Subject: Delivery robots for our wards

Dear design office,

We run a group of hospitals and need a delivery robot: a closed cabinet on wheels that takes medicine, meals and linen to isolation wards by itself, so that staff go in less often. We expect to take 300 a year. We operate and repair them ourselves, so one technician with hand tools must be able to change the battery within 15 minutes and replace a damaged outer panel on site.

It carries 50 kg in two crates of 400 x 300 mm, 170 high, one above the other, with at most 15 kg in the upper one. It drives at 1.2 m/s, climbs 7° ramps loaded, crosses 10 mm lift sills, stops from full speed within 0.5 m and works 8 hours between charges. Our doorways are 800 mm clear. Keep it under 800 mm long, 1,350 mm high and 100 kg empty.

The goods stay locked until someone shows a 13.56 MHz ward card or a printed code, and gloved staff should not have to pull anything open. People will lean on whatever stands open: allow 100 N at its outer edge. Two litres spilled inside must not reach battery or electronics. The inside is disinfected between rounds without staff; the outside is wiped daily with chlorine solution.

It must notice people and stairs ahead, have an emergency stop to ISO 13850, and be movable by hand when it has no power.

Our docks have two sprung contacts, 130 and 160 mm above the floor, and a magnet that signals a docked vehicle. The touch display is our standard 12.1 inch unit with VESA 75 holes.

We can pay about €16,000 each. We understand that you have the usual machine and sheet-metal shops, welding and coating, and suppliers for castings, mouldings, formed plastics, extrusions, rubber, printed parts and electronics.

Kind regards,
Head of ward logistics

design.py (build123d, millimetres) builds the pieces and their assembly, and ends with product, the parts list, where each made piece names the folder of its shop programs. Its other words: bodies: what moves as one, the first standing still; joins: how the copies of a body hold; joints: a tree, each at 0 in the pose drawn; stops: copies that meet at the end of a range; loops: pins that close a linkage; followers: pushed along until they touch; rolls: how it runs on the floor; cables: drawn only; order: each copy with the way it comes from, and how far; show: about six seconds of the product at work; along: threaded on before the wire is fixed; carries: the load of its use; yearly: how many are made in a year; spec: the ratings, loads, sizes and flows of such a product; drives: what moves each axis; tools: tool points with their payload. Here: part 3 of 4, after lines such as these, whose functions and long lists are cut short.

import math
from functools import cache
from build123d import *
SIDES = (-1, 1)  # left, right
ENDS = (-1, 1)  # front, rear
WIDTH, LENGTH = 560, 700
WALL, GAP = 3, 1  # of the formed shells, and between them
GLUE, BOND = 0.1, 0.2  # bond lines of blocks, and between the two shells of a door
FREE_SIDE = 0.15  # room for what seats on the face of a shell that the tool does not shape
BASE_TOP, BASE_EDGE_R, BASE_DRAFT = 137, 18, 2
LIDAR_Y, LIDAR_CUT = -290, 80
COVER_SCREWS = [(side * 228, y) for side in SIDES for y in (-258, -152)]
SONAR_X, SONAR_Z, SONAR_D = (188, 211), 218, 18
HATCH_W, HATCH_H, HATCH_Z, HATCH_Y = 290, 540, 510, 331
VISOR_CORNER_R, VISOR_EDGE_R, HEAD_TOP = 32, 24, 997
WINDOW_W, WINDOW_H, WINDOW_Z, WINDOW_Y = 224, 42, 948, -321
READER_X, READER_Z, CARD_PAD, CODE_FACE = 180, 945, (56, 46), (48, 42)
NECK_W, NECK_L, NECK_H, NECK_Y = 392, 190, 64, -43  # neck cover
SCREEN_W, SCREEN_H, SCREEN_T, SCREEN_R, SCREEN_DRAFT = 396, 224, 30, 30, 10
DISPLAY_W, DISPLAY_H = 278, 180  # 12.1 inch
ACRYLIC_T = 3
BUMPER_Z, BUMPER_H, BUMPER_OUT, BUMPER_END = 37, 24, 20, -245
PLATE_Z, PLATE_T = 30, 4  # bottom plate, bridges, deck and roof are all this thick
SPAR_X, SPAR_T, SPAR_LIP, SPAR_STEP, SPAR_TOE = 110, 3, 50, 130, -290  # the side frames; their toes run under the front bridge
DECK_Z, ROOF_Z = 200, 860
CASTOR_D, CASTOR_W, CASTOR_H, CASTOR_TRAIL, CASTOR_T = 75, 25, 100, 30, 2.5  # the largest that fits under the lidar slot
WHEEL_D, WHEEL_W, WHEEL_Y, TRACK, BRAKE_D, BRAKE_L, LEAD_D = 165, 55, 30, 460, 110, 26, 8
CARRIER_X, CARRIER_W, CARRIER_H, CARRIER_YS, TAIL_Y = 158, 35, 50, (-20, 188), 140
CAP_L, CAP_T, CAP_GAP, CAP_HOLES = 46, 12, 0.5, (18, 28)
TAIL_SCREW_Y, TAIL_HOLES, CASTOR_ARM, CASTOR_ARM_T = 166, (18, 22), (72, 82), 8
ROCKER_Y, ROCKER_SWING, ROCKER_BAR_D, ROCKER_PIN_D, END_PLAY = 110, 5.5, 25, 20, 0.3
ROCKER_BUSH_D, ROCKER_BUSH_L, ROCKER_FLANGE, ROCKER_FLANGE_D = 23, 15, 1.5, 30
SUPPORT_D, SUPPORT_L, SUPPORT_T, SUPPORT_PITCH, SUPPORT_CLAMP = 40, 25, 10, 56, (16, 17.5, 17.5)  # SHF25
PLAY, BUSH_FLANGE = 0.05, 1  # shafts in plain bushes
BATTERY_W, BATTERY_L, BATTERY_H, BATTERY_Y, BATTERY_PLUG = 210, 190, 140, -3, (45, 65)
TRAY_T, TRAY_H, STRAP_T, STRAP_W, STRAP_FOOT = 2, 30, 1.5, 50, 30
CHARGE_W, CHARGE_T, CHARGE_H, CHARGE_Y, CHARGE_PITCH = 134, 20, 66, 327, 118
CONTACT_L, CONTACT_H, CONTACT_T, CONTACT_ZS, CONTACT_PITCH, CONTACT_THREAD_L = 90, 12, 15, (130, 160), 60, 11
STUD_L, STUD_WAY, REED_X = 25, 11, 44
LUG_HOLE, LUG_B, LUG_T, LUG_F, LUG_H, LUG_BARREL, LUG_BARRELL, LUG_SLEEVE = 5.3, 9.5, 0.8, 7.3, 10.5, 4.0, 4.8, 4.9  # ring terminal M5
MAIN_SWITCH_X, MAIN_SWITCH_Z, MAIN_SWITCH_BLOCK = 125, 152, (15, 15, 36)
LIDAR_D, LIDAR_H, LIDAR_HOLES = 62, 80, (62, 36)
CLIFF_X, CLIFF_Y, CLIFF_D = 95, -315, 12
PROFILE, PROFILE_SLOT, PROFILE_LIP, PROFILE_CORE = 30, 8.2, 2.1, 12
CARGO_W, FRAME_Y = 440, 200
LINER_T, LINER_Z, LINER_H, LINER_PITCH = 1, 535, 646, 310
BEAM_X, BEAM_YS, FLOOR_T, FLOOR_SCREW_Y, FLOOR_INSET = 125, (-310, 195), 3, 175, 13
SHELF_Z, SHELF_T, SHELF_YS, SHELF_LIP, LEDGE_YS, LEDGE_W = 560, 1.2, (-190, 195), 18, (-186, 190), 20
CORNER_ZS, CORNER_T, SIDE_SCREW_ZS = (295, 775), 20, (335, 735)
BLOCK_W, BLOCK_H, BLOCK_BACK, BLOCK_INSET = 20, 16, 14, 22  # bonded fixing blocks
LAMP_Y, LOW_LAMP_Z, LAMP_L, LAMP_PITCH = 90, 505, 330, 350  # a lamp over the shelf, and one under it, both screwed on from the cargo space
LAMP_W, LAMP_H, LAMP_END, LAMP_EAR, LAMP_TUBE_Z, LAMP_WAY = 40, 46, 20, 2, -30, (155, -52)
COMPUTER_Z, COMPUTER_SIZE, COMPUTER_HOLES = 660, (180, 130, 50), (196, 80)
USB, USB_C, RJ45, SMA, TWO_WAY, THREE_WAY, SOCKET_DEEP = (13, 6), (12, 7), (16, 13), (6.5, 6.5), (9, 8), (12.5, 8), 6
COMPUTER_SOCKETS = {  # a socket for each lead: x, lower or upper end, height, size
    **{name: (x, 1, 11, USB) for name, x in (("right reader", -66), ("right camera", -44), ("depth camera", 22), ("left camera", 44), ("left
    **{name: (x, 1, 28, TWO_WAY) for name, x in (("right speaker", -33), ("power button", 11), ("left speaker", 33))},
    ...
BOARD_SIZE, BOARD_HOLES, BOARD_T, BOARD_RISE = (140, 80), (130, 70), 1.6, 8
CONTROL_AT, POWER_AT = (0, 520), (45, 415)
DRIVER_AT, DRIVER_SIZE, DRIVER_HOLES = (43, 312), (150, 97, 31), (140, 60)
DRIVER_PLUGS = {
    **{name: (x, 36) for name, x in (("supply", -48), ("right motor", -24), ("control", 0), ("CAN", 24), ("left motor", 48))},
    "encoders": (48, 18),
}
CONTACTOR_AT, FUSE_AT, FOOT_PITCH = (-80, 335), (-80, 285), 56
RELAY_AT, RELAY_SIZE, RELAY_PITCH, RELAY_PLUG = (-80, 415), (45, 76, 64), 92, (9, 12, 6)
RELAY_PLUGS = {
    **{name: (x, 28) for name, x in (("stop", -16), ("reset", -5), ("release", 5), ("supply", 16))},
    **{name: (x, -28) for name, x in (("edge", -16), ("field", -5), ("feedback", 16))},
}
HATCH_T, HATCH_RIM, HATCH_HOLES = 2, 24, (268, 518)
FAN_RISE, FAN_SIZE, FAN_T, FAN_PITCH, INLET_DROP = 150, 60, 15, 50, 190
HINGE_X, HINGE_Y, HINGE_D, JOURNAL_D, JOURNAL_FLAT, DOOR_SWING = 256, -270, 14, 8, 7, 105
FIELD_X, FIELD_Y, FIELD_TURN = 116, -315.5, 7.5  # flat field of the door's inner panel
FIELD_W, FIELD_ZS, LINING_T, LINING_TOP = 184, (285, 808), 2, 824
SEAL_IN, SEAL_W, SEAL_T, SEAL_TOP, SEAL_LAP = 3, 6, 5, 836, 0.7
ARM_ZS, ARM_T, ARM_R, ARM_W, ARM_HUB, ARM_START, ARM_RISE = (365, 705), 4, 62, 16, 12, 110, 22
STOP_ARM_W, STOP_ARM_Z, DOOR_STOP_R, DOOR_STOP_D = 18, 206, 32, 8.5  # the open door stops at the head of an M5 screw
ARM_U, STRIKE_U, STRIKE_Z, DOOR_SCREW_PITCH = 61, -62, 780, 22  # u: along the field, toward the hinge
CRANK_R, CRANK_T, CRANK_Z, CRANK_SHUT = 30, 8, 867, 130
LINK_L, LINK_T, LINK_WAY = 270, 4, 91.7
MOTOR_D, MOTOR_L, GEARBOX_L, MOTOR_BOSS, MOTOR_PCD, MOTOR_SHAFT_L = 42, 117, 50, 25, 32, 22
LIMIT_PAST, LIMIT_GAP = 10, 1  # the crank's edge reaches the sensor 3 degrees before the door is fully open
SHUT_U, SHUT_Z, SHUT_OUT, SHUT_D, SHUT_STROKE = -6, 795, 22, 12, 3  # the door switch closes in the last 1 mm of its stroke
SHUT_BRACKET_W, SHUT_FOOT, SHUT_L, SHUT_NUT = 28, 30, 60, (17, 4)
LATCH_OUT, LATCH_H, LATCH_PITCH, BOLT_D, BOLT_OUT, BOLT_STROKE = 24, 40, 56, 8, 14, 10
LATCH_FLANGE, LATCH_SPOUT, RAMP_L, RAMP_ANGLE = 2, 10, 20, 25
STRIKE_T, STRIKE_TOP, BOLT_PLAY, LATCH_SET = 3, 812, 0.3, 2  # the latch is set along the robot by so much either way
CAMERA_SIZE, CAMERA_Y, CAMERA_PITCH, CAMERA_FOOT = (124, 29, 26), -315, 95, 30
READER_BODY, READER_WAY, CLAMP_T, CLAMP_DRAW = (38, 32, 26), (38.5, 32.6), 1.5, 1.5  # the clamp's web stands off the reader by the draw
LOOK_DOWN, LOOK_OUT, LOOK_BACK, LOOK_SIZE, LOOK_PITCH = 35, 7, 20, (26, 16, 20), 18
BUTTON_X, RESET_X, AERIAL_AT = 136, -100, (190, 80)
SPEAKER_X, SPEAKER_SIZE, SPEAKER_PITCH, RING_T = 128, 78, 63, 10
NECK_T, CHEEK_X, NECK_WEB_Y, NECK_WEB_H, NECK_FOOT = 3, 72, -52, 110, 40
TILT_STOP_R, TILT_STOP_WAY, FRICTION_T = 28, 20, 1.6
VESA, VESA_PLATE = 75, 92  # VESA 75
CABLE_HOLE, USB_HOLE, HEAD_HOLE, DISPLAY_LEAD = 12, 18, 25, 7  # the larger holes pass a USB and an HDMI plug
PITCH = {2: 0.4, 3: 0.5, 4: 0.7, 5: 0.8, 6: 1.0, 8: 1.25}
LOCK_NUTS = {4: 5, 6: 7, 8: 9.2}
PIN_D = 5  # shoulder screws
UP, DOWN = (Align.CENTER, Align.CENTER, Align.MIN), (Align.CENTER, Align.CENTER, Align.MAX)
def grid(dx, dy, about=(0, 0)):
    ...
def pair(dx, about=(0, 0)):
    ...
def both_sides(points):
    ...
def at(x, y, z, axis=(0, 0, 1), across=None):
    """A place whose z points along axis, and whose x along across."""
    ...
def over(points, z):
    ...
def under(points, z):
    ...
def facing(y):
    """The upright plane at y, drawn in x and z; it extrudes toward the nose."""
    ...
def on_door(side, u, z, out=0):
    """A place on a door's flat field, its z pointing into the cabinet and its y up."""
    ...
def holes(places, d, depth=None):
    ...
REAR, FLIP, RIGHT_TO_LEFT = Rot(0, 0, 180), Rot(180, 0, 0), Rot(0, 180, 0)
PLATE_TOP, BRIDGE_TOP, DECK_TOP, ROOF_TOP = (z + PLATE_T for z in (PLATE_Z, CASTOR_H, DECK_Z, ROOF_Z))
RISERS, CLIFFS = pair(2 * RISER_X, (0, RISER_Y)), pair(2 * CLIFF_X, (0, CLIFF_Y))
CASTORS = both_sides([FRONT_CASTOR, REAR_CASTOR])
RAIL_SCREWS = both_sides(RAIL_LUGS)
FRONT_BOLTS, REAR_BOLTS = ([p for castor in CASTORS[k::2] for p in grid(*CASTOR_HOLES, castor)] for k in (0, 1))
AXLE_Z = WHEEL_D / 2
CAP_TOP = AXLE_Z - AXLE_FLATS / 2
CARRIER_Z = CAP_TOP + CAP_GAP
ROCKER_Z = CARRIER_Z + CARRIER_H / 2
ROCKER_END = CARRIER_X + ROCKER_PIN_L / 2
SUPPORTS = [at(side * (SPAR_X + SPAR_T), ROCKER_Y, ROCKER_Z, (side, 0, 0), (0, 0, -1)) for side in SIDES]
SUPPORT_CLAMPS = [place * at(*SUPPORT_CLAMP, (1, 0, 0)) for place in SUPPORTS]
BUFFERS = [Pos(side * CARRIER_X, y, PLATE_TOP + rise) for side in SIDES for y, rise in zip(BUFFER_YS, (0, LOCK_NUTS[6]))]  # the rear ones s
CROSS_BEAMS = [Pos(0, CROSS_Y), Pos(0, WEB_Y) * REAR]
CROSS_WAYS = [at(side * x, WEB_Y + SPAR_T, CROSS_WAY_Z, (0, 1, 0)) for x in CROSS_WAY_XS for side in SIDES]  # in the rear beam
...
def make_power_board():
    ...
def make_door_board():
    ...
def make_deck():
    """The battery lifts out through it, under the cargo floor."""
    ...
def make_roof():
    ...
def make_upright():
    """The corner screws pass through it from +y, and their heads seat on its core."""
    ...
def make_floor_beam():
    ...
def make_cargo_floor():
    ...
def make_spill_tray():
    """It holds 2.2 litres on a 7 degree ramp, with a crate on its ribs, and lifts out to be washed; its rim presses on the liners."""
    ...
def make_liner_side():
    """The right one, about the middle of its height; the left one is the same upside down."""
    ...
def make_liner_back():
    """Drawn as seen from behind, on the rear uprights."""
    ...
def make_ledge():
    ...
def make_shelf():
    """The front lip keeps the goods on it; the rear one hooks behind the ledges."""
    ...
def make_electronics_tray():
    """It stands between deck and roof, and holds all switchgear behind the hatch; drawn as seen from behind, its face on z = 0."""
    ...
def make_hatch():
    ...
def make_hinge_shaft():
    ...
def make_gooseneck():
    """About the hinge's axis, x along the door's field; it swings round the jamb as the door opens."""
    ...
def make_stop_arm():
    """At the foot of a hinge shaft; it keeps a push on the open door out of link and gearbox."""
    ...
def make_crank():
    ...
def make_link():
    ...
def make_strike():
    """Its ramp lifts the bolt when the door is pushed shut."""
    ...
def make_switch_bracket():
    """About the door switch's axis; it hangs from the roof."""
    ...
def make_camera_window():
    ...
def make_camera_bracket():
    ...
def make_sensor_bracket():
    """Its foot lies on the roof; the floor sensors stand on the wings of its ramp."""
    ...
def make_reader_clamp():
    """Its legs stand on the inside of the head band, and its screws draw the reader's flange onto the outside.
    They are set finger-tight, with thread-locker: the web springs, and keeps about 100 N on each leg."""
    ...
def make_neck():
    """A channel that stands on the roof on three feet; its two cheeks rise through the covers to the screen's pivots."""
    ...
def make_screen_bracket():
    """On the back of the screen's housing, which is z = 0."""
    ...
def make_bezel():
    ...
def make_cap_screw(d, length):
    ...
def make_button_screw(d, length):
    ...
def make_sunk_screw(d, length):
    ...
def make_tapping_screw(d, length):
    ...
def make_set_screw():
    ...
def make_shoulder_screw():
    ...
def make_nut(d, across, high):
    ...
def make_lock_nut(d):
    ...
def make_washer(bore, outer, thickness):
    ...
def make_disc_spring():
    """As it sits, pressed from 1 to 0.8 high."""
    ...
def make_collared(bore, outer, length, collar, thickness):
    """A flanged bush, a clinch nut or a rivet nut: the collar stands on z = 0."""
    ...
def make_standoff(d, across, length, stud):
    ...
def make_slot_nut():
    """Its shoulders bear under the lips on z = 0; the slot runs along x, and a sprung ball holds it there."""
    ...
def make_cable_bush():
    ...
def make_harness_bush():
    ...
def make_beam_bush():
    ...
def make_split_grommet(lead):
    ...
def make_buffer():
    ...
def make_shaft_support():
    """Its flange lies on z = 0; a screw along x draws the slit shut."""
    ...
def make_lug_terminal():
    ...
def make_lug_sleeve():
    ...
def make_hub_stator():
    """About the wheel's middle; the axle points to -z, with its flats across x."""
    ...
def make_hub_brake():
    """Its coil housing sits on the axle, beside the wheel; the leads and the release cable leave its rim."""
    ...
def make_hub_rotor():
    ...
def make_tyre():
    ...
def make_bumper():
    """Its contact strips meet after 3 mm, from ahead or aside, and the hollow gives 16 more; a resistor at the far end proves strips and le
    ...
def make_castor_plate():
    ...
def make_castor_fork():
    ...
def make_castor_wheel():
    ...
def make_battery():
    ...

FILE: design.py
def footed(size, foot, points, d=4.5):
    """A case on a flange with screw holes."""
    with BuildPart() as unit:
        Box(*size, align=UP)
        fillet(unit.edges().filter_by(Axis.Z), 3)
        Box(*foot, align=UP)
        holes(points, d)
    return unit.part


def make_motor_driver():
    width, length, high = DRIVER_SIZE
    with BuildPart() as driver:
        add(footed((width - 22, length, high), (width, length, 2), grid(*DRIVER_HOLES)))
        with Locations((0, -length / 2, high)), GridLocations(10, 0, 11, 1):  # cooling grooves
            Box(5, length, 8, mode=Mode.SUBTRACT)
        with Locations(*over(DRIVER_PLUGS.values(), high)):  # keyed plugs
            Box(20, 12, 8, align=UP)
    return driver.part


def make_safety_relay():
    with BuildPart() as relay:
        add(footed(RELAY_SIZE, (22, RELAY_PITCH + 10, 4), [(0, end * RELAY_PITCH / 2) for end in ENDS]))
        with Locations(*over(RELAY_PLUGS.values(), RELAY_SIZE[2])):  # keyed plugs
            Box(*RELAY_PLUG, align=UP)
    return relay.part


def make_contactor():
    with BuildPart() as contactor:
        add(footed((42, 42, 48), (FOOT_PITCH + 10, 22, 4), pair(FOOT_PITCH)))
        with Locations(*over(pair(22), 48)):
            Cylinder(4, 8, align=UP)
    return contactor.part


def make_fuse_holder():
    return footed((44, 26, 24), (FOOT_PITCH + 10, 22, 4), pair(FOOT_PITCH))


def make_lidar_base():
    return footed((50, LIDAR_D, 26), (LIDAR_HOLES[0] + 10, LIDAR_HOLES[1] + 10, 4), grid(*LIDAR_HOLES))


def make_lidar_hood():
    with BuildPart() as hood:
        with Locations((0, 0, 26)):
            Cone(LIDAR_D / 2, LIDAR_D / 2 - 3, LIDAR_H - 26, align=UP)
        fillet(hood.edges().group_by(Axis.Z)[-1], 4)
    return hood.part


def make_computer():
    width, length, high = COMPUTER_SIZE
    with BuildPart() as computer:
        add(footed(COMPUTER_SIZE, (COMPUTER_HOLES[0] + 14, length - 20, 2), grid(*COMPUTER_HOLES)))
        with Locations((0, 0, high)), GridLocations(10, 0, 17, 1):  # fins
            Box(6, length, 24, mode=Mode.SUBTRACT)
        for x, end, z, (across, tall) in COMPUTER_SOCKETS.values():
            with Locations((x, end * length / 2, z)):
                Box(across, 2 * SOCKET_DEEP, tall, mode=Mode.SUBTRACT)
    return computer.part


def make_fan():
    with BuildPart() as fan:
        with BuildSketch():
            RectangleRounded(FAN_SIZE, FAN_SIZE, 4)
            Circle(FAN_SIZE / 2 - 1.5, mode=Mode.SUBTRACT)
            Circle(14.5)
        extrude(amount=FAN_T)
        with PolarLocations(FAN_SIZE / 3 + 1, 3):  # struts
            Box(18, 3.5, 2.4, align=UP)
        with Locations((0, 0, FAN_T / 2 + 1)), PolarLocations(20.5, 7):  # blades
            Box(14, 14, 0.8, rotation=(38, 0, 0))
        holes(grid(FAN_PITCH, FAN_PITCH), 4.3)
    return fan.part


def make_door_motor():
    """Its mounting face lies on z = 0."""
    with BuildPart() as motor:
        Cylinder(MOTOR_D / 2, GEARBOX_L, align=DOWN)
        Cylinder(MOTOR_D / 2 - 0.1, MOTOR_L, align=DOWN)
        fillet(motor.edges().group_by(Axis.Z)[0], 1.2)
        Cylinder(MOTOR_BOSS / 2, 2.5, align=UP)
        Cylinder(6.7, MOTOR_L + 2, align=DOWN)  # rear bearing
        with Locations((0, 0, -MOTOR_L)), GridLocations(0, 28, 1, 2):  # solder tags
            Box(3.8, 0.5, 6, align=DOWN)
        Hole(JOURNAL_D / 2 + PLAY, 8)
        holes(MOTOR_HOLES, 4, 8)
    return motor.part


def make_door_motor_shaft():
    with BuildPart() as shaft:
        with Locations((0, 0, MOTOR_SHAFT_L)):
            Cylinder(JOURNAL_D / 2, MOTOR_SHAFT_L + 8, align=DOWN)
        chamfer(shaft.edges().group_by(Axis.Z)[-1], 0.4)
        with Locations((JOURNAL_FLAT, 0, MOTOR_SHAFT_L)):
            Box(JOURNAL_D, JOURNAL_D, 16, align=DOWN, mode=Mode.SUBTRACT)
    return shaft.part


def barrel_sensor(d, across, reach, length):
    """Its lock nut bears on z = 0, and its face lies at reach."""
    with BuildPart() as sensor:
        with Locations((0, 0, reach)):
            Cylinder(d / 2, length, align=DOWN)
        with Locations(FLIP):
            add(make_nut(d - 1, across, 4))
    return sensor.part


def make_limit_switch():
    return barrel_sensor(8, 13, CRANK_Z - LIMIT_GAP - ROOF_Z, 30)

def make_dock_switch():
    return barrel_sensor(8, 13, CHARGE_T + 6, 36)


def make_cliff_sensor():
    return barrel_sensor(CLIFF_D, 17, 32, 40)


def make_floor_sensor():
    """It stands on z = 0 and looks along -y."""
    with BuildPart() as sensor:
        Box(*LOOK_SIZE, align=UP)
        fillet(sensor.edges().filter_by(Axis.Y), 2)
        holes([at(x, -LOOK_SIZE[1] / 2, LOOK_SIZE[2] / 2, (0, -1, 0)) for x, _ in pair(8)], 6, 1)  # lenses
        holes(under(pair(LOOK_PITCH), 0), 3, 6)
    return sensor.part


def make_door_switch():
    """The door lies on z = 0."""
    with BuildPart() as switch:
        with Locations((0, 0, 8)):
            Cylinder(SHUT_D / 2, 30, align=UP)
        with Locations((0, 0, SHUT_L)):
            Box(16, 16, 22, align=DOWN)
        holes([Pos(0, 0, 8) * FLIP], 6.1, 14)
    return switch.part


def make_door_plunger():
    with BuildPart() as plunger:
        Cylinder(3, 20, align=UP)
        fillet(plunger.edges().group_by(Axis.Z)[0], 2)
    return plunger.part


def make_release_barrel():
    """Its collar seats on z = 0; two pull cables leave its far end, which has a flat for a contact block."""
    with BuildPart() as barrel:
        Cylinder(12, 3, align=UP)
        chamfer(barrel.edges().group_by(Axis.Z)[-1], 0.8)
        Cylinder(9.5, 50, align=DOWN)
        with Locations((0, -10, -26)):
            Box(19, 5, 24, align=DOWN, mode=Mode.SUBTRACT)
        holes([Pos(0, 0, 3)], 10.1, 45)
    return barrel.part


def make_release_contacts():
    """It clips on the barrel; both contacts open in the first 2 mm of the knob's stroke, before the brakes lift."""
    with BuildPart() as contacts:
        with Locations((0, -8, -26)):
            Box(24, 40, 22, align=DOWN)
        fillet(contacts.edges().filter_by(Axis.Z), 3)
        add(make_release_barrel(), mode=Mode.SUBTRACT)
        Hole(7)
    return contacts.part


def make_release_knob():
    with BuildPart() as knob:
        with Locations((0, 0, 3)):
            Cylinder(5, 40, align=DOWN)
            Cone(7, 11, 14, align=UP)
        with Locations((0, 0, 17)):
            Cylinder(11, 5, align=UP)
        fillet(knob.edges().group_by(Axis.Z)[-1], 1.5)
    return knob.part


def make_keyed_knob():
    with BuildPart() as knob:
        add(make_release_knob())
        with Locations((0, 0, 22)):
            Box(2.3, 7.8, 16, align=DOWN, mode=Mode.SUBTRACT)
    return knob.part


def make_latch():
    """It is set in its slots from below, with the door shut; its lead and its release cable leave by the spout."""
    with BuildPart() as latch:
        Box(40, 24, LATCH_H, align=DOWN)
        fillet(latch.edges().filter_by(Axis.Z), 2)
        with BuildSketch():
            RectangleRounded(LATCH_PITCH + 14, 24, 2)
            with Locations(*pair(LATCH_PITCH)):
                SlotCenterToCenter(2 * LATCH_SET, 4.5, rotation=90, mode=Mode.SUBTRACT)
        extrude(amount=-LATCH_FLANGE)
        Cylinder(LATCH_SPOUT / 2, PLATE_T + 2, align=UP)
        holes([Pos(0, 0, -LATCH_H)], BOLT_D + 0.1, LATCH_H / 2)
        with Locations((0, 0, -LATCH_H / 2 - 2)):  # the bolt's collar travels here
            Cylinder(BOLT_D / 2 + 1.6, BOLT_STROKE + 2, align=UP, mode=Mode.SUBTRACT)
    return latch.part


def make_latch_bolt():
    with BuildPart() as bolt:
        with Locations((0, 0, -LATCH_H - BOLT_OUT)):
            Cylinder(BOLT_D / 2, BOLT_OUT + LATCH_H / 2, align=UP)
        with Locations((0, 0, -LATCH_H / 2)):
            Cylinder(BOLT_D / 2 + 1.5, 2, align=DOWN)
        chamfer(bolt.edges().group_by(Axis.Z)[0], 1.5)
    return bolt.part


def make_right_door_seal():
    """Against dust and the lamp's light; at its free size. The rebate squeezes it by a fifth, the other door's seal by an eighth."""
    with BuildPart() as seal:
        add(prism(WALL))
        add(prism(WALL + SEAL_T), mode=Mode.SUBTRACT)
        with BuildSketch(facing(0)):
            for inset, mode in ((0, Mode.ADD), (SEAL_W, Mode.SUBTRACT)):
                top = SEAL_TOP - inset
                add(door_outline(-SEAL_IN - inset) & Pos(WIDTH / 2 - SEAL_LAP + inset, top / 2) * Face.make_rect(WIDTH, top), mode=mode)
        extrude(amount=LENGTH, mode=Mode.INTERSECT)
    return seal.part


def make_lamp_fitting():
    """It hangs from z = 0 by two ears, and its lead is plugged in at the side."""
    with BuildPart() as fitting:
        Box(LAMP_L, LAMP_W, 18, align=DOWN)
        with Locations(*GUARD_SCREWS):
            Box(LAMP_END, LAMP_W, LAMP_H, align=DOWN)
        with BuildSketch():
            RectangleRounded(LAMP_PITCH + 16, LAMP_W - 10, 4)
        extrude(amount=-LAMP_EAR)
        with Locations(at(LAMP_WAY[0], -LAMP_W / 2, LAMP_TUBE_Z, (0, -1, 0))):  # keyed socket, with its plug
            Cylinder(5, 12, align=UP)
        holes(pair(LAMP_PITCH), 4.5)
        holes(under(GUARD_SCREWS, -LAMP_H), 4, 8)
    return fitting.part


def make_lamp_guard():
    """Two screws free it, and the tube then turns out of its holders."""
    half = LAMP_L / 2 - LAMP_END
    with BuildPart() as guard:
        with Locations(*over(pair(2 * half - LAMP_EAR - 0.4), -LAMP_H)):
            Box(LAMP_EAR, LAMP_W, LAMP_H + LAMP_TUBE_Z + 3, align=UP)
        with Locations((0, 0, LAMP_TUBE_Z)):
            Box(LAMP_L, 18, 18, mode=Mode.SUBTRACT)
        with Locations(*over(pair(2 * half + LAMP_END - LAMP_EAR - 0.2), -LAMP_H)):
            Box(LAMP_END + LAMP_EAR + 0.2, LAMP_W, LAMP_EAR, align=DOWN)
        with Locations(*[at(0, y, LAMP_TUBE_Z - drop, (1, 0, 0)) for y, drop in ((-17, 0), (17, 0), (-15, 12), (15, 12), (0, 14))]):
            Cylinder(1.5, 2 * half - LAMP_EAR)
        holes(GUARD_SCREWS, 4.5)
    return guard.part


def make_lamp_tube():
    with BuildPart() as tube:
        with Locations(at(0, 0, LAMP_TUBE_Z, (1, 0, 0))):
            Cylinder(8, LAMP_L - 2 * LAMP_END)
    return tube.part


def make_sonar_sleeve():
    return make_collared(SONAR_D - 2.5, SONAR_D, 12, SONAR_D + 0.8, 0.5)


def make_sonar_head():
    with BuildPart() as sonar:
        with Locations((0, 0, 0.5)):
            Cylinder(SONAR_D / 2 - 1.25, 20, align=DOWN)
    return sonar.part


def make_depth_camera():
    with BuildPart() as camera:
        with BuildSketch():
            RectangleRounded(*CAMERA_SIZE[:2], 10)
        extrude(amount=CAMERA_SIZE[2])
        holes(over(pair(CAMERA_PITCH) + pair(30), CAMERA_SIZE[2]), 11, 1)  # lenses and projector
        holes(pair(CAMERA_PITCH), 4, 6)
    return camera.part


def make_round_camera():
    with BuildPart() as camera:
        Cylinder(13, 2, align=UP)
        chamfer(camera.edges().group_by(Axis.Z)[-1], 1)
        Cylinder(8, 24, align=DOWN)
        holes([Pos(0, 0, 2)], 10, 1.2)
    return camera.part


def make_reader(face=CARD_PAD):
    with BuildPart() as reader:
        with BuildSketch():
            RectangleRounded(*face, 4)
        extrude(amount=2)
        chamfer(reader.edges().group_by(Axis.Z)[-1], 0.8)
        with BuildSketch():
            RectangleRounded(*READER_BODY[:2], 4)
        extrude(amount=-READER_BODY[2])
        holes(over(pair(READER_BODY[0] - 14), -READER_BODY[2]), 3, 8)
    return reader.part


def make_code_reader():
    with BuildPart() as reader:
        add(make_reader(CODE_FACE))
        with Locations((0, 0, 2)):
            Box(READER_BODY[0], READER_BODY[1], 2, mode=Mode.SUBTRACT)
        holes([Pos(-7, -4, 1)], 13, 3)
        holes(over(pair(24, (0, 13)), 1), 4, 1)  # lamps
    return reader.part


def make_code_lens():
    with BuildPart() as lens:
        with Locations((-7, -4, -2)):
            Cylinder(6.5, 3, align=UP)
    return lens.part


def make_display():
    with BuildPart() as display:
        Box(DISPLAY_W + 20, DISPLAY_H + 16, SCREEN_T - WALL - GLUE, align=UP)
        chamfer(display.edges().group_by(Axis.Z)[-1], 6)
        with BuildSketch():
            RectangleRounded(DISPLAY_W, DISPLAY_H, 2)
        extrude(amount=-ACRYLIC_T - GLUE)
        holes(over(grid(VESA, VESA), SCREEN_T - WALL - GLUE), 4, 8)
        with Locations((0, 0, SCREEN_T - WALL - GLUE)):  # its sockets lie in this bay
            Box(56, 40, 16, align=DOWN, mode=Mode.SUBTRACT)
    return display.part


def make_speaker():
    with BuildPart() as speaker:
        with BuildSketch():
            RectangleRounded(SPEAKER_SIZE, SPEAKER_SIZE, 12)
        extrude(amount=-1)
        holes(grid(SPEAKER_PITCH, SPEAKER_PITCH), 4)
        Cone(26, 35.5, 20, align=DOWN)
        with Locations((0, 0, -20)):
            Cylinder(25, 14, align=DOWN)
        Cone(10, 33, 16, align=DOWN, mode=Mode.SUBTRACT)
    return speaker.part


def make_aerial():
    with BuildPart() as aerial:
        Box(20, 100, 1, align=DOWN)
    return aerial.part


def panel_switch(barrel, collar, collar_h, block=None):
    """Its collar seats on z = 0."""
    with BuildPart() as body:
        Cylinder(collar / 2, collar_h, align=UP)
        chamfer(body.edges().group_by(Axis.Z)[-1], 0.8)
        Cylinder(barrel / 2, 14, align=DOWN)
        if block:
            with Locations((0, 0, -14)):
                Box(*block, align=DOWN)
    return body.part


def make_stop_body():
    return panel_switch(22, 29.5, 11)


def make_stop_contacts():
    with BuildPart() as contacts:
        with Locations((0, 0, -14)):
            Box(29.5, 29.5, 5, align=DOWN)
            Box(20, 38, 33, align=DOWN)
    return contacts.part


def make_stop_head():
    with BuildPart() as knob:
        with Locations((0, 0, 20)):
            Cylinder(20, 19, align=UP)
        fillet(knob.edges().group_by(Axis.Z)[-1], 9)
        with Locations((0, 0, 11)):
            Cylinder(9, 9, align=UP)
    return knob.part


def make_start_button():
    with BuildPart() as button:
        add(panel_switch(19, 22, 2, (12, 12, 20)))
        Cylinder(7.25, 2.3, align=UP)
    return button.part


def make_main_switch():
    with BuildPart() as switch:
        add(panel_switch(22, 30, 5, MAIN_SWITCH_BLOCK))
        Box(8, 28, 16, align=UP)
        fillet(switch.edges().group_by(Axis.Z)[-1], 2)
    return switch.part


# ---------------------------------------------------------------- assembly: left before right, front before rear

if __name__ == "__main__":
    cap, button, tapping = make_cap_screw, make_button_screw, make_tapping_screw
    wheels = [at(side * TRACK / 2, WHEEL_Y, AXLE_Z, (side, 0, 0), (0, 0, 1)) for side in SIDES]
    carriers, caps, tails = (pair(2 * CARRIER_X, (0, y)) for y in (0, WHEEL_Y, TAIL_SCREW_Y))
    axle_ends = [at(side * ROCKER_END, ROCKER_Y, ROCKER_Z, (side, 0, 0)) for side in SIDES]
    rocker_bushes = [at(x + way * CARRIER_W / 2, ROCKER_Y, ROCKER_Z, (way, 0, 0)) for x, _ in carriers for way in SIDES]
    support_bolts = [place * Pos(*p) for place in SUPPORTS for p in pair(SUPPORT_PITCH)]
    blocks = SKIRT_BLOCKS + SIDE_BLOCKS + SILL_BLOCKS + BROW_BLOCKS
    corners = [Pos(side * UPRIGHT_X, end * FRAME_Y, z) * Rot(90 + 90 * end, 90 - 90 * side, 0) for side in SIDES for end in ENDS for z in CORNER_ZS]
    inward = [at(side * FRAME_X, y, z, (-side, 0, 0), (0, 0, 1)) for side in SIDES for y in UPRIGHT_YS for z in LINER_ZS]
    outward = [at(side * (FRAME_X + PROFILE), y, z, (side, 0, 0), (0, 0, 1)) for side in SIDES for y in UPRIGHT_YS for z in SIDE_SCREW_ZS]
    rearward = [at(side * UPRIGHT_X, CARGO_BACK, z, (0, 1, 0), (0, 0, 1)) for side in SIDES for z in LINER_ZS]
    contacts = [at(0, CHARGE_Y + CHARGE_T / 2, z, (0, 1, 0), (-1, 0, 0)) for z in CONTACT_ZS]
    studs = [contact * Rot(180, 0, 0) for contact in contacts]
    cheeks = [at(side * CHEEK_X, *PIVOT, (side, 0, 0)) for side in SIDES]
    camera = at(0, CAMERA_BACK, WINDOW_Z, (0, -1, 0), (1, 0, 0))
    slot_nut, clinch_nut, small_clinch_nut, bush = make_slot_nut(), make_collared(5, 6.4, 0.9, 8.7, 2), make_collared(4, 5.4, 0.9, 7.9, 2), make_cable_bush()
    assembly = Compound(children=[
        Pos(0, 0, PLATE_Z) * make_bottom_plate(),  # Bottom plate-1
        Pos(0, 0, CASTOR_H) * make_front_bridge(),  # Front bridge-1
        Pos(0, 0, CASTOR_H) * REAR * make_rear_bridge(),  # Rear bridge-1
        Pos() * make_left_side_frame(),  # Left side frame-1
        Pos() * make_right_side_frame(),  # Right side frame-1
        *[place * make_cross_beam() for place in CROSS_BEAMS],  # Cross beam
        *[place * make_beam_bush() for place in CROSS_WAYS[1:6]],  # Beam bush
        *[place * make_split_grommet(LEAD_D) for place in CROSS_WAYS[6:]],  # Wheel lead grommet
        *[place * make_castor_plate() for place in over(CASTORS, CASTOR_H)],  # Castor plate
        *[place * make_castor_fork() for place in over(CASTORS, CASTOR_H)],  # Castor fork
        *[at(x, y + CASTOR_TRAIL, CASTOR_D / 2, (1, 0, 0)) * make_castor_wheel() for x, y in CASTORS],  # Castor wheel
        *[place * cap(8, 16) for place in over(FRONT_BOLTS, BRIDGE_TOP)],  # Front castor screw
        *[place * button(8, 20) for place in over(REAR_BOLTS, CASTOR_H + CASTOR_ARM_T)],  # Castor screw
        *[place * make_lock_nut(8) for place in under(FRONT_BOLTS + REAR_BOLTS, CASTOR_H - CASTOR_T)],  # Castor nut
        # rockers and drive wheels
        *[place * make_shaft_support() for place in SUPPORTS],  # Axle support
        *[place * Pos(0, 0, SUPPORT_T) * cap(6, 25) for place in support_bolts],  # Support screw
        *[place * Pos(0, 0, -SPAR_T) * FLIP * make_lock_nut(6) for place in support_bolts],  # Support nut
        *[place * cap(5, 30) for place in SUPPORT_CLAMPS],  # Clamp screw
        at(0, ROCKER_Y, ROCKER_Z, (1, 0, 0)) * make_rocker_axle(),  # Rocker axle-1
        *[place * make_washer(8.4, ROCKER_FLANGE_D, 1.5) for place in axle_ends],  # Rocker washer
        *[place * Pos(0, 0, 1.5) * button(8, 16) for place in axle_ends],  # Rocker screw
        *[place * make_buffer() for place in BUFFERS],  # Rubber buffer
        *[place * Pos(0, 0, -LOCK_NUTS[6]) * make_lock_nut(6) for place in BUFFERS[1::2]],  # Buffer nut
        *[place * make_carrier() for place in over(carriers, CARRIER_Z)],  # Wheel carrier
        *[place * make_collared(ROCKER_PIN_D, ROCKER_BUSH_D, ROCKER_BUSH_L, ROCKER_FLANGE_D, ROCKER_FLANGE) for place in rocker_bushes],  # Rocker bush
        *[Pos(*castor, CASTOR_H + rise) * turn * make_castor_arm() for castor, rise, turn in zip(CASTORS[1::2], (CASTOR_ARM_T, 0), (RIGHT_TO_LEFT, Pos()))],  # Castor arm
        *[place * cap(6, 20) for c in tails for place in over(grid(*TAIL_HOLES, c), CASTOR_H + CASTOR_ARM_T)],  # Arm screw
        *[place * make_axle_cap() for place in over(caps, CAP_TOP - CAP_T)],  # Axle cap
        *[place * cap(6, 25) for c in caps for place in under(grid(*CAP_HOLES, c), CAP_TOP - CAP_T)],  # Axle screw
        *[place * make_hub_stator() for place in wheels],  # Hub motor stator
        *[place * make_hub_brake() for place in wheels],  # Hub motor brake
        *[place * make_hub_rotor() for place in wheels],  # Hub motor rotor
        *[place * make_tyre() for place in wheels],  # Tyre
        # bumper and sensors of the base
        Pos(0, 0, BUMPER_Z) * make_bumper_rail(),  # Bumper rail-1
        Pos(0, 0, BUMPER_Z) * make_bumper(),  # Bumper-1
        *[place * button(4, 8) for place in under(RAIL_SCREWS, PLATE_Z)],  # Rail screw
        Pos(0, LIDAR_Y, BRIDGE_TOP) * make_lidar_base(),  # Lidar-1
        Pos(0, LIDAR_Y, BRIDGE_TOP) * make_lidar_hood(),  # Lidar hood-1
        *[place * cap(4, 8) for place in over(LIDAR_SCREWS, BRIDGE_TOP + 4)],  # Foot screw
        *[place * make_cliff_sensor() for place in under(CLIFFS, BRIDGE_TOP)],  # Cliff sensor
        # battery and charging contacts
        Pos(0, BATTERY_Y, PLATE_TOP) * make_battery_tray(),  # Battery tray-1
        Pos(0, BATTERY_Y, PLATE_TOP + TRAY_T) * make_battery(),  # Battery-1
        Pos(0, BATTERY_Y, STRAP_Z) * make_battery_pad(),  # Battery pad-1
        Pos(0, BATTERY_Y, DECK_TOP) * make_battery_strap(),  # Battery strap-1
        *[place * button(4, 6) for place in over(STRAP_SCREWS, DECK_TOP + STRAP_T)],  # Strap screw
        Pos(0, CHARGE_Y, BRIDGE_TOP) * make_charge_block(),  # Charge block-1
        *[place * cap(4, 70) for place in over(CHARGE_SCREWS, BRIDGE_TOP + CHARGE_H)],  # Charge block screw
        *[place * make_charge_contact() for place in contacts],  # Charge contact
        *[contact * place * cap(5, 30) for contact in contacts for place in under(pair(CONTACT_PITCH), -CHARGE_T)],  # Contact screw
        *[place * make_standoff(5, 8, STUD_L, 8) for place in studs],  # Terminal stud
        *[place * Pos(0, 0, STUD_L) * make_lug_terminal() for place in studs],  # Ring terminal
        *[place * Pos(0, 0, STUD_L) * make_lug_sleeve() for place in studs],  # Terminal sleeve
        *[place * Pos(0, 0, STUD_L + LUG_T) * cap(5, 8) for place in studs],  # Terminal screw
        REED * make_dock_switch(),  # Dock switch-1
        # shells of the base
        *[place * make_skirt() for place in (Pos(), REAR)],  # Skirt
        *[place * make_fixing_block() for place in blocks],  # Fixing block
        *[place * at(0, -BLOCK_H, 0, (0, -1, 0)) * cap(4, 20) for place in blocks],  # Block screw
        *[place * make_standoff(4, 7, BASE_TOP - WALL - BRIDGE_TOP, 8) for place in over(COVER_SCREWS, BRIDGE_TOP)],  # Cover standoff
        Pos() * make_base_cover(),  # Base cover-1
        *[place * button(4, 10) for place in over(COVER_SCREWS, BASE_TOP)],  # Cover screw
        # cabinet
        Pos(0, 0, DECK_Z) * make_deck(),  # Deck-1
        *[place * button(5, 10) for place in over(DECK_SCREWS, DECK_TOP)],  # Deck screw
        Pos(0, 0, ROOF_Z) * make_roof(),  # Roof-1
        *[Pos(x, y, DECK_TOP) * Rot(0, 0, 180 * (y > 0)) * make_upright() for x, y in UPRIGHTS],  # Upright
        *[place * button(8, 20) for place in under(UPRIGHTS, DECK_Z) + over(UPRIGHTS, ROOF_TOP)],  # Upright screw
        *[place * Pos(0, 0, -PROFILE_LIP) * slot_nut for place in inward + rearward + outward],  # Slot nut
        *[place * make_harness_bush() for z in (DECK_TOP, ROOF_TOP) for place in over(RISERS, z)],  # Harness bush
        *[place * make_floor_beam() for place in over(pair(2 * BEAM_X), DECK_TOP + PROFILE / 2)],  # Floor beam
        Pos(0, 0, FLOOR_Z) * make_cargo_floor(),  # Cargo floor-1
        *[place * make_sunk_screw(4, 40) for place in over(FLOOR_SCREWS, FLOOR_Z + FLOOR_T)],  # Floor screw
        *[place * small_clinch_nut for place in under(FLOOR_SCREWS, DECK_Z)],  # Floor nut
        Pos(0, 0, FLOOR_Z + FLOOR_T) * make_spill_tray(),  # Spill tray-1
        *[place * clinch_nut for place in under(DECK_SCREWS, DECK_Z - SPAR_T) + over(NECK_SCREWS, ROOF_TOP + NECK_T)],  # Clinch nut
        *[Pos(0, 0, LINER_Z) * turn * make_liner_side() for turn in (RIGHT_TO_LEFT, Pos())],  # Liner side
        BACK * make_liner_back(),  # Liner back-1
        *[place * Pos(0, 0, LINER_T) * button(5, 8) for place in inward + rearward],  # Liner screw
        *[Pos(side * CARGO_W / 2, sum(LEDGE_YS) / 2, SHELF_Z) * Rot(0, 0, 90 - 90 * side) * make_ledge() for side in SIDES],  # Ledge
        Pos(0, 0, SHELF_Z) * make_shelf(),  # Shelf-1
        *[place * make_lamp_fitting() for place in LAMPS],  # Lamp fitting
        *[place * make_lamp_tube() for place in LAMPS],  # Lamp tube
        *[place * make_lamp_guard() for place in LAMPS],  # Lamp guard
        *[lamp * place * button(4, 8) for lamp in LAMPS for place in under(GUARD_SCREWS, -LAMP_H - LAMP_EAR)],  # Guard screw
        *[LAMPS[1] * place * button(4, 12) for place in under(pair(LAMP_PITCH), -LAMP_EAR)],  # Lamp screw
        *[place * bush for place in over([LAMP_CABLE, *SHUT_CABLES, LATCH_WAY], ROOF_TOP)],  # Roof grommet
        *[place * bush for place in (Pos(*BRAKE_WAY, DECK_TOP), LOW_LAMP * Pos(*LAMP_WAY) * FLIP)],  # Cable bush
        # shells of the cabinet
        Pos() * make_left_jamb(),  # Left jamb-1
        Pos() * make_right_jamb(),  # Right jamb-1
        Pos() * make_brow(),  # Brow-1
        Pos() * make_left_side_shell(),  # Left side shell-1
        Pos() * make_right_side_shell(),  # Right side shell-1
        Pos() * make_rear_shell(),  # Rear shell-1
        *[place * make_corner_block() for place in corners],  # Corner block
        *[at(x, y - math.copysign(PROFILE_CORE / 2, y), z, (0, -y, 0)) * tapping(4.8, 38) for x, y in UPRIGHTS for z in CORNER_ZS],  # Corner screw
        *[place * make_side_boss() for place in outward],  # Side boss
        *[place * Pos(0, 0, BOSS_L + GLUE + WALL) * button(5, 30) for place in outward],  # Side screw
        *[place * make_sonar_sleeve() for place in SONARS + REAR_SONARS],  # Ultrasonic sleeve
        *[place * make_sonar_head() for place in SONARS + REAR_SONARS],  # Ultrasonic head
        MAIN_SWITCH * make_main_switch(),  # Main switch-1
        MAIN_SWITCH * Pos(0, 0, -WALL) * FLIP * make_nut(22, 27, 4),  # Main switch nut-1
        RELEASES[0] * make_release_barrel(),  # Brake release-1
        RELEASES[0] * make_release_knob(),  # Brake release knob-1
        RELEASES[0] * Pos(0, 0, -WALL - FREE_SIDE) * FLIP * make_nut(19, 22, 3),  # Brake release nut-1
        RELEASES[0] * make_release_contacts(),  # Brake release contacts-1
        RELEASES[1] * make_release_barrel(),  # Door release-1
        RELEASES[1] * make_keyed_knob(),  # Door release knob-1
        RELEASES[1] * Pos(0, 0, -WALL - FREE_SIDE) * FLIP * make_nut(19, 22, 3),  # Door release nut-1
        # electronics tray and hatch
        RACK * make_electronics_tray(),  # Electronics tray-1
        *[place * cap(4, 6) for place in over(RACK_SCREWS, DECK_TOP + TRAY_T) + under(RACK_SCREWS, ROOF_Z - TRAY_T)],  # Tray screw
        RACK * Pos(0, COMPUTER_Z) * make_computer(),  # Computer-1
        RACK * Pos(*DRIVER_AT) * make_motor_driver(),  # Motor driver-1
        RACK * Pos(*CONTACTOR_AT) * make_contactor(),  # Contactor-1
        RACK * Pos(*FUSE_AT) * make_fuse_holder(),  # Main fuse-1
        RACK * Pos(*RELAY_AT) * make_safety_relay(),  # Safety relay-1
        *[RACK * place * small_clinch_nut for place in under(COMPUTER_SCREWS + DRIVER_SCREWS + GEAR_SCREWS, -TRAY_T)],  # Tray nut
        *[RACK * place * cap(4, 8) for place in over(COMPUTER_SCREWS, 2)],  # Computer screw
        *[RACK * place * cap(4, 8) for place in over(DRIVER_SCREWS, 2)],  # Driver screw
        *[RACK * place * cap(4, 10) for place in over(GEAR_SCREWS, 4)],  # Switchgear screw
        *[RACK * place * make_washer(3, 4.2, TRAY_T + BOARD_RISE) for place in over(BOARD_SCREWS, -TRAY_T)],  # Tray standoff
        RACK * Pos(*POWER_AT, BOARD_RISE) * make_power_board(),  # Power board-1
        RACK * Pos(*CONTROL_AT, BOARD_RISE) * make_door_board(),  # Door board-1
        *[RACK * place * cap(3, 6) for place in over(BOARD_SCREWS, BOARD_RISE + BOARD_T)],  # Board screw
        *[place * make_collared(4, 6, 10, 9, 1) for place in [HATCH * p for p in over(HATCH_SCREWS, 0)] + [LOW_LAMP * p for p in under(pair(LAMP_PITCH), 0)]],  # Rivet nut
        HATCH * Pos(0, HATCH_Z, 1) * make_hatch(),  # Hatch-1
        *[HATCH * place * button(4, 12) for place in over(HATCH_SCREWS, 1 + HATCH_T)],  # Hatch screw
        HATCH * Pos(0, HATCH_Z + FAN_RISE, 1) * FLIP * make_fan(),  # Fan-1
        *[HATCH * place * button(4, 25) for place in over(FAN_SCREWS, 1 + HATCH_T)],  # Fan screw
        *[HATCH * place * make_lock_nut(4) for place in under(FAN_SCREWS, 1 - FAN_T)],  # Fan nut
        # doors
        Pos() * make_left_door_skin(),  # Left door skin-1
        Pos() * make_right_door_skin(),  # Right door skin-1
        Pos() * make_left_door_lining(),  # Left door lining-1
        Pos() * make_right_door_lining(),  # Right door lining-1
        Pos() * mirrored(make_right_door_seal()),  # Left door seal-1
        Pos() * make_right_door_seal(),  # Right door seal-1
        *[on_door(side, 0, z, -LINING_T) * Rot(90, 90 + 90 * side, 0) * make_door_rib() for side in SIDES for _, z in DOOR_MOUNTS],  # Door rib

        *[on_door(side, *p, FREE_SIDE + (ARM_T if mount[0] == ARM_U else STRIKE_T)) * tapping(4.8, 19) for side in SIDES for mount in DOOR_MOUNTS for p in pair(DOOR_SCREW_PITCH, mount)],  # Door screw
        *[on_door(side, STRIKE_U, STRIKE_Z, FREE_SIDE) * make_strike() for side in SIDES],  # Strike
        *[Pos(side * HINGE_X, HINGE_Y, z - side * ARM_RISE) * Rot(0, 0, side * FIELD_TURN) * Rot(0, 90 - 90 * side, 0) * make_gooseneck() for side in SIDES for z in ARM_ZS],  # Gooseneck
        *[crank * Pos(0, 0, HINGE_Z - CRANK_Z) * REAR * make_hinge_shaft() for crank in CRANKS[:2]],  # Hinge shaft
        *[place * Rot(0, 0, 90) * make_stop_arm() for place in over(HINGES, STOP_ARM_Z)],  # Stop arm
        *[place * make_washer(5.3, 10, 1) for place in over(DOOR_STOPS, DECK_TOP)],  # Door stop washer
        *[place * cap(5, 8) for place in over(DOOR_STOPS, DECK_TOP + 1)],  # Door stop screw
        *[place * make_nut(5, 8, 2.5) for place in under(DOOR_STOPS, DECK_Z)],  # Door stop nut
        *[place * make_collared(JOURNAL_D, JOURNAL_D + 2, 4.5, 15, BUSH_FLANGE) for place in over(HINGES, DECK_TOP) + under(HINGES, ROOF_Z)],  # Hinge bush
        *[place * make_crank() for place in CRANKS],  # Crank
        *[place * at(-11, 0, CRANK_T / 2, (-1, 0, 0)) * make_set_screw() for place in CRANKS],  # Set screw
        *[place * Pos(CRANK_R, 0, CRANK_T) * make_shoulder_screw() for place in CRANKS],  # Crank pin
        *[Pos(x, y, LINK_Z) * Rot(0, 0, 90 + math.copysign(LINK_WAY - 90, x)) * make_link() for x, y in CRANK_PINS[::2]],  # Link
        *[place * make_collared(PIN_D + PLAY, PIN_D + 2, LINK_T, 11, BUSH_FLANGE) for place in under(CRANK_PINS, LINK_Z)],  # Link bush
        *[place * make_door_motor() for place in over(MOTORS, ROOF_Z)],  # Door motor
        *[crank * Pos(0, 0, ROOF_Z - CRANK_Z) * REAR * make_door_motor_shaft() for crank in CRANKS[2:]],  # Door motor shaft
        *[place * button(4, 10) for place in over(MOTOR_SCREWS, ROOF_TOP)],  # Motor screw
        *[place * make_limit_switch() for place in over(LIMITS, ROOF_Z)],  # Door sensor
        *[place * make_latch() for place in LATCHES],  # Latch solenoid
        *[place * make_latch_bolt() for place in LATCHES],  # Latch bolt
        *[place * cap(4, 6) for place in under(LATCH_SCREWS, ROOF_Z - LATCH_FLANGE)],  # Latch screw
        *[place * Pos(0, 0, SHUT_OUT) * make_switch_bracket() for place in SHUTS],  # Switch bracket
        *[place * cap(4, 6) for place in under(SHUT_SCREWS, ROOF_Z - TRAY_T)],  # Bracket screw
        *[place * make_door_switch() for place in SHUTS],  # Door switch
        *[place * Pos(0, 0, FREE_SIDE) * make_door_plunger() for place in SHUTS],  # Door switch plunger
        *[place * Pos(0, 0, SHUT_OUT + z) * make_nut(SHUT_D, *SHUT_NUT) for place in SHUTS for z in (-SHUT_NUT[1], TRAY_T)],  # Door switch nut
        *[place * button(4, 6) for place in under(LAMP_SCREWS, ROOF_Z - LAMP_EAR)],  # Roof screw
        # head
        Pos() * make_head_band(),  # Head band-1
        Pos() * make_top_cover(),  # Top cover-1
        *[place * make_band_post() for place in over(BAND_POSTS, ROOF_TOP)],  # Band post
        *[place * make_top_post() for place in over(TOP_POSTS, ROOF_TOP)],  # Top post
        *[place * tapping(4.8, 19) for place in under(BAND_POSTS + TOP_POSTS, ROOF_Z) + under(NECK_POSTS, HEAD_TOP - WALL) + over(TOP_POSTS, HEAD_TOP)],  # Post screw
        at(0, WINDOW_Y - GLUE, WINDOW_Z, (0, -1, 0), (1, 0, 0)) * make_camera_window(),  # Camera window-1
        *[place * make_round_camera() for place in [*LENSES, DOCK_EYE]],  # Round camera
        *[place * Pos(0, 0, -WALL - FREE_SIDE) * FLIP * make_nut(16, 19, 3) for place in [*[lens * Pos(0, 0, -ACRYLIC_T - GLUE) for lens in LENSES], DOCK_EYE]],  # Round camera nut
        camera * make_depth_camera(),  # Depth camera-1
        Pos(0, CAMERA_BACK, ROOF_TOP) * make_camera_bracket(),  # Camera bracket-1
        *[place * cap(4, 6) for place in [camera * p for p in under(pair(CAMERA_PITCH), -TRAY_T)] + over(CAMERA_SCREWS, ROOF_TOP + TRAY_T)],  # Camera screw
        Pos() * make_sensor_bracket(),  # Sensor bracket-1
        *[place * cap(4, 6) for place in over(LOOK_FOOT_SCREWS, ROOF_TOP + TRAY_T)],  # Sensor bracket screw
        *[place * make_floor_sensor() for place in LOOKS],  # Floor sensor
        *[place * Pos(0, 0, -TRAY_T) * FLIP * cap(3, 6) for place in LOOK_SCREWS],  # Floor sensor screw
        READERS[0] * make_reader(),  # Card reader-1
        READERS[1] * make_code_reader(),  # Code reader-1
        READERS[1] * make_code_lens(),  # Code reader lens-1
        *[place * make_reader_clamp() for place in READERS],  # Reader clamp
        *[reader * place * cap(3, 8) for reader in READERS for place in under(pair(READER_BODY[0] - 14), -READER_BODY[2] - CLAMP_DRAW - CLAMP_T)],  # Reader screw
        Pos(*STOP_AT, HEAD_TOP) * make_stop_body(),  # Stop button-1
        Pos(*STOP_AT, HEAD_TOP) * make_stop_head(),  # Stop button head-1
        Pos(*STOP_AT, HEAD_TOP - WALL) * FLIP * make_washer(22, 29, 6),  # Stop button nut-1
        Pos(*STOP_AT, HEAD_TOP) * make_stop_contacts(),  # Stop button contacts-1
        *[place * make_start_button() for place in over([START_AT, RESET_AT], HEAD_TOP)],  # Power button
        *[place * make_nut(19, 22, 3) for place in under([START_AT, RESET_AT], HEAD_TOP - WALL)],  # Power button nut
        *[place * make_aerial() for place in over(both_sides([AERIAL_AT]), HEAD_TOP - WALL - GLUE)],  # Aerial
        # neck and screen
        Pos(0, 0, ROOF_TOP) * make_neck(),  # Neck-1
        *[place * button(5, 10) for place in under(NECK_SCREWS, ROOF_Z)],  # Neck screw
        Pos(0, NECK_Y, HEAD_TOP) * make_neck_cover(),  # Neck cover-1
        *[place * make_split_grommet(DISPLAY_LEAD) for place in (Pos(*HEAD_CABLE, HEAD_TOP + NECK_H), SCREEN * Pos(0, 0, SCREEN_T + NECK_T))],  # Lead grommet
        *[place * make_neck_post() for place in over(NECK_POSTS, HEAD_TOP)],  # Neck post
        *[place * make_speaker_ring() for place in over(SPEAKERS, RING_Z)],  # Speaker ring
        *[place * make_speaker() for place in over(SPEAKERS, RING_Z)],  # Speaker
        *[place * tapping(2.9, 9.5) for p in SPEAKERS for place in under(grid(SPEAKER_PITCH, SPEAKER_PITCH, p), RING_Z - 1)],  # Speaker screw
        SCREEN * make_screen_housing(),  # Screen housing-1
        SCREEN * Pos(0, 0, -ACRYLIC_T - GLUE) * make_bezel(),  # Bezel-1
        SCREEN * Pos(0, 0, GLUE) * make_display(),  # Display-1
        SCREEN * Pos(0, 0, SCREEN_T) * make_screen_bracket(),  # Screen bracket-1
        *[SCREEN * place * button(4, 12) for place in over(grid(VESA, VESA), SCREEN_T + NECK_T)],  # Display screw
        *[place * make_disc_spring() for place in cheeks],  # Disc spring
        *[place * Pos(0, 0, 0.8) * cap(6, 20) for place in cheeks],  # Pivot screw
        *[place * Pos(0, 0, -k * (NECK_T + FRICTION_T)) * make_washer(6.4, 12, FRICTION_T) for place in cheeks for k in (1, 2)],  # Friction washer
        *[place * Pos(0, 0, -2 * (NECK_T + FRICTION_T)) * FLIP * make_lock_nut(6) for place in cheeks],  # Pivot nut
        *[at(side * EAR_X, *TILT_STOP, (side, 0, 0)) * cap(4, 10) for side in SIDES],  # Tilt stop screw
        *[at(side * (EAR_X - NECK_T), *TILT_STOP, (-side, 0, 0)) * make_lock_nut(4) for side in SIDES],  # Tilt stop nut
    ])


# ---------------------------------------------------------------- product

ABS, STEEL, STAINLESS, SHEET_ALU, ALU = "ABS", "mild steel S235", "stainless steel 304", "aluminium 5052-H32", "aluminium 6061-T6"
WHITE, BLACK, PAINT, ZINC_PLATE = "#ecebe4 plastic", "#18181a plastic", "dark grey paint", "zinc steel"
ABOVE, BELOW, AHEAD, BEHIND = [0, 0, 1], [0, 0, -1], [0, -1, 0], [0, 1, 0]
HANDS = ("left", "right")


def made(material, finish, *names):
    return {name: {"folder": name.lower().replace(" ", "_"), "material": material, "finish": finish} for name in names}


def standard(size, *names, **more):
    return {name: {"bought": size, **more} for name in names}


def unit(bought, material, finish, grams, *threads, **more):
    return {"bought": bought, "material": material, "finish": finish, "grams": grams, **({"threads": list(threads)} if threads else {}), **more}


def thread(d, start, end, at=(0, 0), male=False, pitch=None):
    return {"male": male, "d": d, "pitch": pitch or PITCH[d], "from": [*at, start], "to": [*at, end]}


def some(name, first, last=None):
    return [f"{name}-{k}" for k in range(first, (last or first) + 1)]


def share(name, count, k):
    """The k-th lot of count copies."""
    return some(name, k * count + 1, (k + 1) * count)


def joined(how, pieces, *hosts):
    """Each host takes an equal share of the pieces."""
    return [[piece, hosts[k * len(hosts) // len(pieces)], how] for k, piece in enumerate(pieces)]


def put(copies, way=None, travel=40, **more):
    return {"put": [copies] if isinstance(copies, str) else copies, **({"from": list(way), "travel": travel} if way else {}), **more}


def group(name, steps, *way, **more):
    return [{"group": name, "steps": steps}, put(f"@{name}", *way, **more)]


def out_of(place, times=1):
    return [round(times * v, 4) for v in place.z_axis.direction]


def point(place, x=0, y=0, z=0):
    return [round(v, 2) for v in (place * Pos(x, y, z)).position]


HUB = "brushless servo hub motor 165 mm, 24 V 220 W, 10 N m, 200 rpm, with encoder and spring-applied brake 14 N m 18 W with cable release"
CASTOR = "swivelling plate castor, wheel 75 x 25 rubber, holes 61.5 x 51.5, 60 kg"
GEAR_MOTOR = "DC motor with planetary gearbox 100:1, 42 mm, 24 V, 60 rpm, 5 N m, D shaft 8 mm"
PLUNGER = "plunger door switch M12 x 1, 2 NO, 3 A, with two nuts"
PULL = "pull knob M19 x 1, stroke 12, turn to lock, with two Bowden cables and a contact block, 2 NC positive opening, 3 A"
KEYED_PULL = "key-locked pull knob M19 x 1, stroke 12, spring return, with two Bowden cables"
BOLT = "solenoid bolt 24 V 8 W, bolt 8 mm, stroke 10, spring return, with cable release"
LIDAR = "2D lidar 270 degrees, 20 m, with two protective-field outputs and two encoder inputs that switch its fields, 12 V 4 W"
SONAR = "ultrasonic sensor 18 mm in a rubber sleeve, 24 V, RS485"
LAMP = "ultraviolet lamp 24 V 8 W with ballast, plug and screwed-on guard"
STOP = "emergency stop switch 22 mm with contact blocks, twist release, 2 NC, 3 A"
START = "stainless push switch 19 mm, momentary, 5 A"
MAIN = "one-piece two-pole rotary switch 22 mm, 36 V 20 A"
LUG = "crimp ring terminal M5, blue, 1.5-2.5 mm2"
EYE = "panel camera M16, USB, 5 V 1 W"
CODE = "code reader, panel mount, USB, 5 V 1.5 W"
SHOULDER = unit("shoulder screw 5 x 6, M4, 12.9, with locking patch", "alloy steel 12.9", "blackened steel", 3.4, thread(4, -2, -8, male=True))
BUSH = ("filled pa6 with solid lubricant", "dark grey plastic")

PIECES = {
    **made(ABS, WHITE, "Skirt", "Base cover", "Left jamb", "Right jamb", "Brow", "Left side shell", "Right side shell", "Rear shell", "Top cover", "Neck cover"),
    **made(ABS, WHITE, "Left door skin", "Right door skin", "Left door lining", "Right door lining"),
    **made(ABS, WHITE, "Fixing block", "Corner block", "Side boss", "Band post", "Top post", "Neck post", "Door rib", "Speaker ring"),
    **made(ABS, BLACK, "Head band", "Screen housing"),
    **made("acrylic", "#050507 plastic", "Camera window", "Bezel"),
    **made(STEEL, PAINT, "Bottom plate", "Front bridge", "Rear bridge", "Left side frame", "Right side frame", "Cross beam", "Bumper rail", "Battery tray", "Neck", "Screen bracket"),
    **made(STEEL, ZINC_PLATE, "Axle cap", "Battery strap", "Crank", "Link", "Switch bracket", "Camera bracket", "Sensor bracket", "Reader clamp"),
    **made("structural steel S355", ZINC_PLATE, "Castor arm"),
    **made(STAINLESS, "stainless steel", "Rocker axle", "Liner side", "Liner back", "Ledge", "Shelf", "Hinge shaft", "Gooseneck", "Stop arm", "Strike"),
    **made(SHEET_ALU, "aluminium", "Deck", "Roof", "Cargo floor", "Electronics tray"),
    **made(SHEET_ALU, "#ecebe4 paint", "Hatch"),
    **made(ALU, "aluminium", "Wheel carrier"),
    **made("aluminium 6063-T6", "aluminium", "Upright", "Floor beam"),
    **made("acetal (POM)", "black plastic", "Charge block"),
    **made("silicone", "grey rubber", "Spill tray"),
    **made("foam", "black foam", "Battery pad"),
    **made("copper", "nickel", "Charge contact"),
    **made("FR4", "green", "Power board", "Door board"),
    "Hub motor stator": unit(HUB, "steel", "steel", 1800),
    "Hub motor brake": unit(HUB, "steel", ZINC_PLATE, 1100),
    "Hub motor rotor": unit(HUB, "aluminium", "black paint", 1500),
    "Tyre": unit(HUB, "polyurethane rubber", "black rubber", 520),
    "Bumper": unit("hollow safety edge 25 x 24, made to radius, with 8k2 end resistor, 24 V", "rubber EPDM", "black rubber", 210),
    "Castor plate": unit(CASTOR, ZINC_PLATE, ZINC_PLATE, 153),
    "Castor fork": unit(CASTOR, ZINC_PLATE, ZINC_PLATE, 194),
    "Castor wheel": unit(CASTOR, "rubber", "grey", 92),
    "Door motor": unit(GEAR_MOTOR, "steel and zinc", "steel", 660, *[thread(4, 0, -8, p) for p in MOTOR_HOLES]),
    "Door motor shaft": unit(GEAR_MOTOR, "steel C45", "steel", 12),
    "Latch solenoid": unit(BOLT, ZINC_PLATE, ZINC_PLATE, 150),
    "Latch bolt": unit(BOLT, STAINLESS, "stainless steel", 13),
    "Door switch": unit(PLUNGER, "nickel brass", "nickel", 35, thread(SHUT_D, 8, 38, male=True, pitch=1)),
    "Door switch plunger": unit(PLUNGER, "acetal (POM)", "white plastic", 1),
    "Door switch nut": unit(PLUNGER, "nickel brass", "nickel", 4, thread(SHUT_D, 0, SHUT_NUT[1], pitch=1)),
    **{name: unit(bought, "zinc die-cast", "chrome", 70, thread(19, 0, -20, male=True, pitch=1)) for name, bought in (("Brake release", PULL), ("Door release", KEYED_PULL))},
    **{f"{name} knob": unit(bought, "zinc die-cast", "chrome", 45) for name, bought in (("Brake release", PULL), ("Door release", KEYED_PULL))},
    **{f"{name} nut": unit(bought, "nickel brass", "nickel", 4, thread(19, 0, 3, pitch=1)) for name, bought in (("Brake release", PULL), ("Door release", KEYED_PULL))},
    "Brake release contacts": unit(PULL, "pa6", "grey plastic", 16),
    "Dock switch": unit("reed switch M8 with lock nut, NO, 48 V 0.5 A, for the dock's magnet", "pa6", "black plastic", 5, thread(8, 0, CHARGE_T + 6, male=True)),
    "Cliff sensor": unit("optical distance sensor M12 x 1 with lock nut, 20 to 300 mm, 10 to 32 V, RS485", "nickel brass", "nickel", 22, thread(CLIFF_D, 0, 32, male=True, pitch=1)),
    "Floor sensor": unit("laser distance sensor 26 x 20 x 16, class 1, 0.1 to 4 m, 100 Hz, 10 to 32 V, RS485", "abs", "black plastic", 12, *[thread(3, 0, 6, p) for p in pair(LOOK_PITCH)]),
    "Door sensor": unit("inductive proximity switch M8 x 1 with lock nut, 2 mm, 24 V", "nickel brass", "nickel", 14, thread(8, -20, 5, male=True, pitch=1)),
    "Battery": unit("LiFePO4 battery pack 25.6 V 30 Ah 60 A with protection board and thermistor, sealed, with two handles", "polypropylene case", "#26456e plastic", 8300),
    "Motor driver": unit("two-axis servo driver 24 V, 2 x 15 A, 30 A peak, CAN, with logic supply, enable input, brake output and encoder outputs", "aluminium", "black paint", 430),
    "Contactor": unit("DC contactor 60 A with mirror contact, coil 18 to 32 V 3 W", "pa6", "black plastic", 130),
    "Safety relay": unit("configurable safety relay 18 to 32 V 3 W, three two-channel inputs and one for an 8k2 edge, contacts 6 A, monitored reset and feedback loop", "pa6", "yellow plastic", 230),
    "Main fuse": unit("two-way fuse holder with blade fuses 50 A and 15 A, 32 V", "pa6", "black plastic", 45),
    "Computer": unit("box computer 12 V 25 W with six USB, USB-C for the display, LAN, two CAN, Wi-Fi, amplifier and inertial sensor", "aluminium", "dark grey paint", 1100),
    "Fan": unit("DC fan 60 mm, 12 V 1.6 W", "pbt, glass-filled", "black plastic", 41),
    "Lidar": unit(LIDAR, "aluminium", "black paint", 150),
    "Lidar hood": unit(LIDAR, "polycarbonate", "#4a070c plastic", 60),
    "Ultrasonic sleeve": unit(SONAR, "rubber", "grey rubber", 1),
    "Ultrasonic head": unit(SONAR, "aluminium", "#ecebe4 paint", 8),
    "Depth camera": unit("depth camera 124 x 29 x 26, USB, 5 V 3 W", "aluminium", "dark grey paint", 105, *[thread(4, 0, 6, p) for p in pair(CAMERA_PITCH)]),
    "Round camera": unit(EYE, "aluminium", "black paint", 14, thread(16, 0, -20, male=True, pitch=1)),
    "Round camera nut": unit(EYE, "nickel brass", "nickel", 3, thread(16, 0, 3, pitch=1)),
    "Card reader": unit("card reader 13.56 MHz, panel mount, USB, 5 V 1 W", "abs", "#0c0c0e plastic", 35, *[thread(3, -READER_BODY[2], 8 - READER_BODY[2], p) for p in pair(READER_BODY[0] - 14)]),
    "Code reader": unit(CODE, "abs", "#b9b8b6 plastic", 40, *[thread(3, -READER_BODY[2], 8 - READER_BODY[2], p) for p in pair(READER_BODY[0] - 14)]),
    "Code reader lens": unit(CODE, "glass", "black", 1),
    "Display": unit("open-frame touch display 12.1 inch, 12 V 9 W, VESA 75", "steel", "#dfe6ee plastic", 1150, *[thread(4, SCREEN_T - WALL - GLUE, SCREEN_T - WALL - 8, p) for p in grid(VESA, VESA)]),
    "Speaker": unit("waterproof loudspeaker 3 inch, 4 ohm, 10 W, IP65", ZINC_PLATE, "black paint", 178),
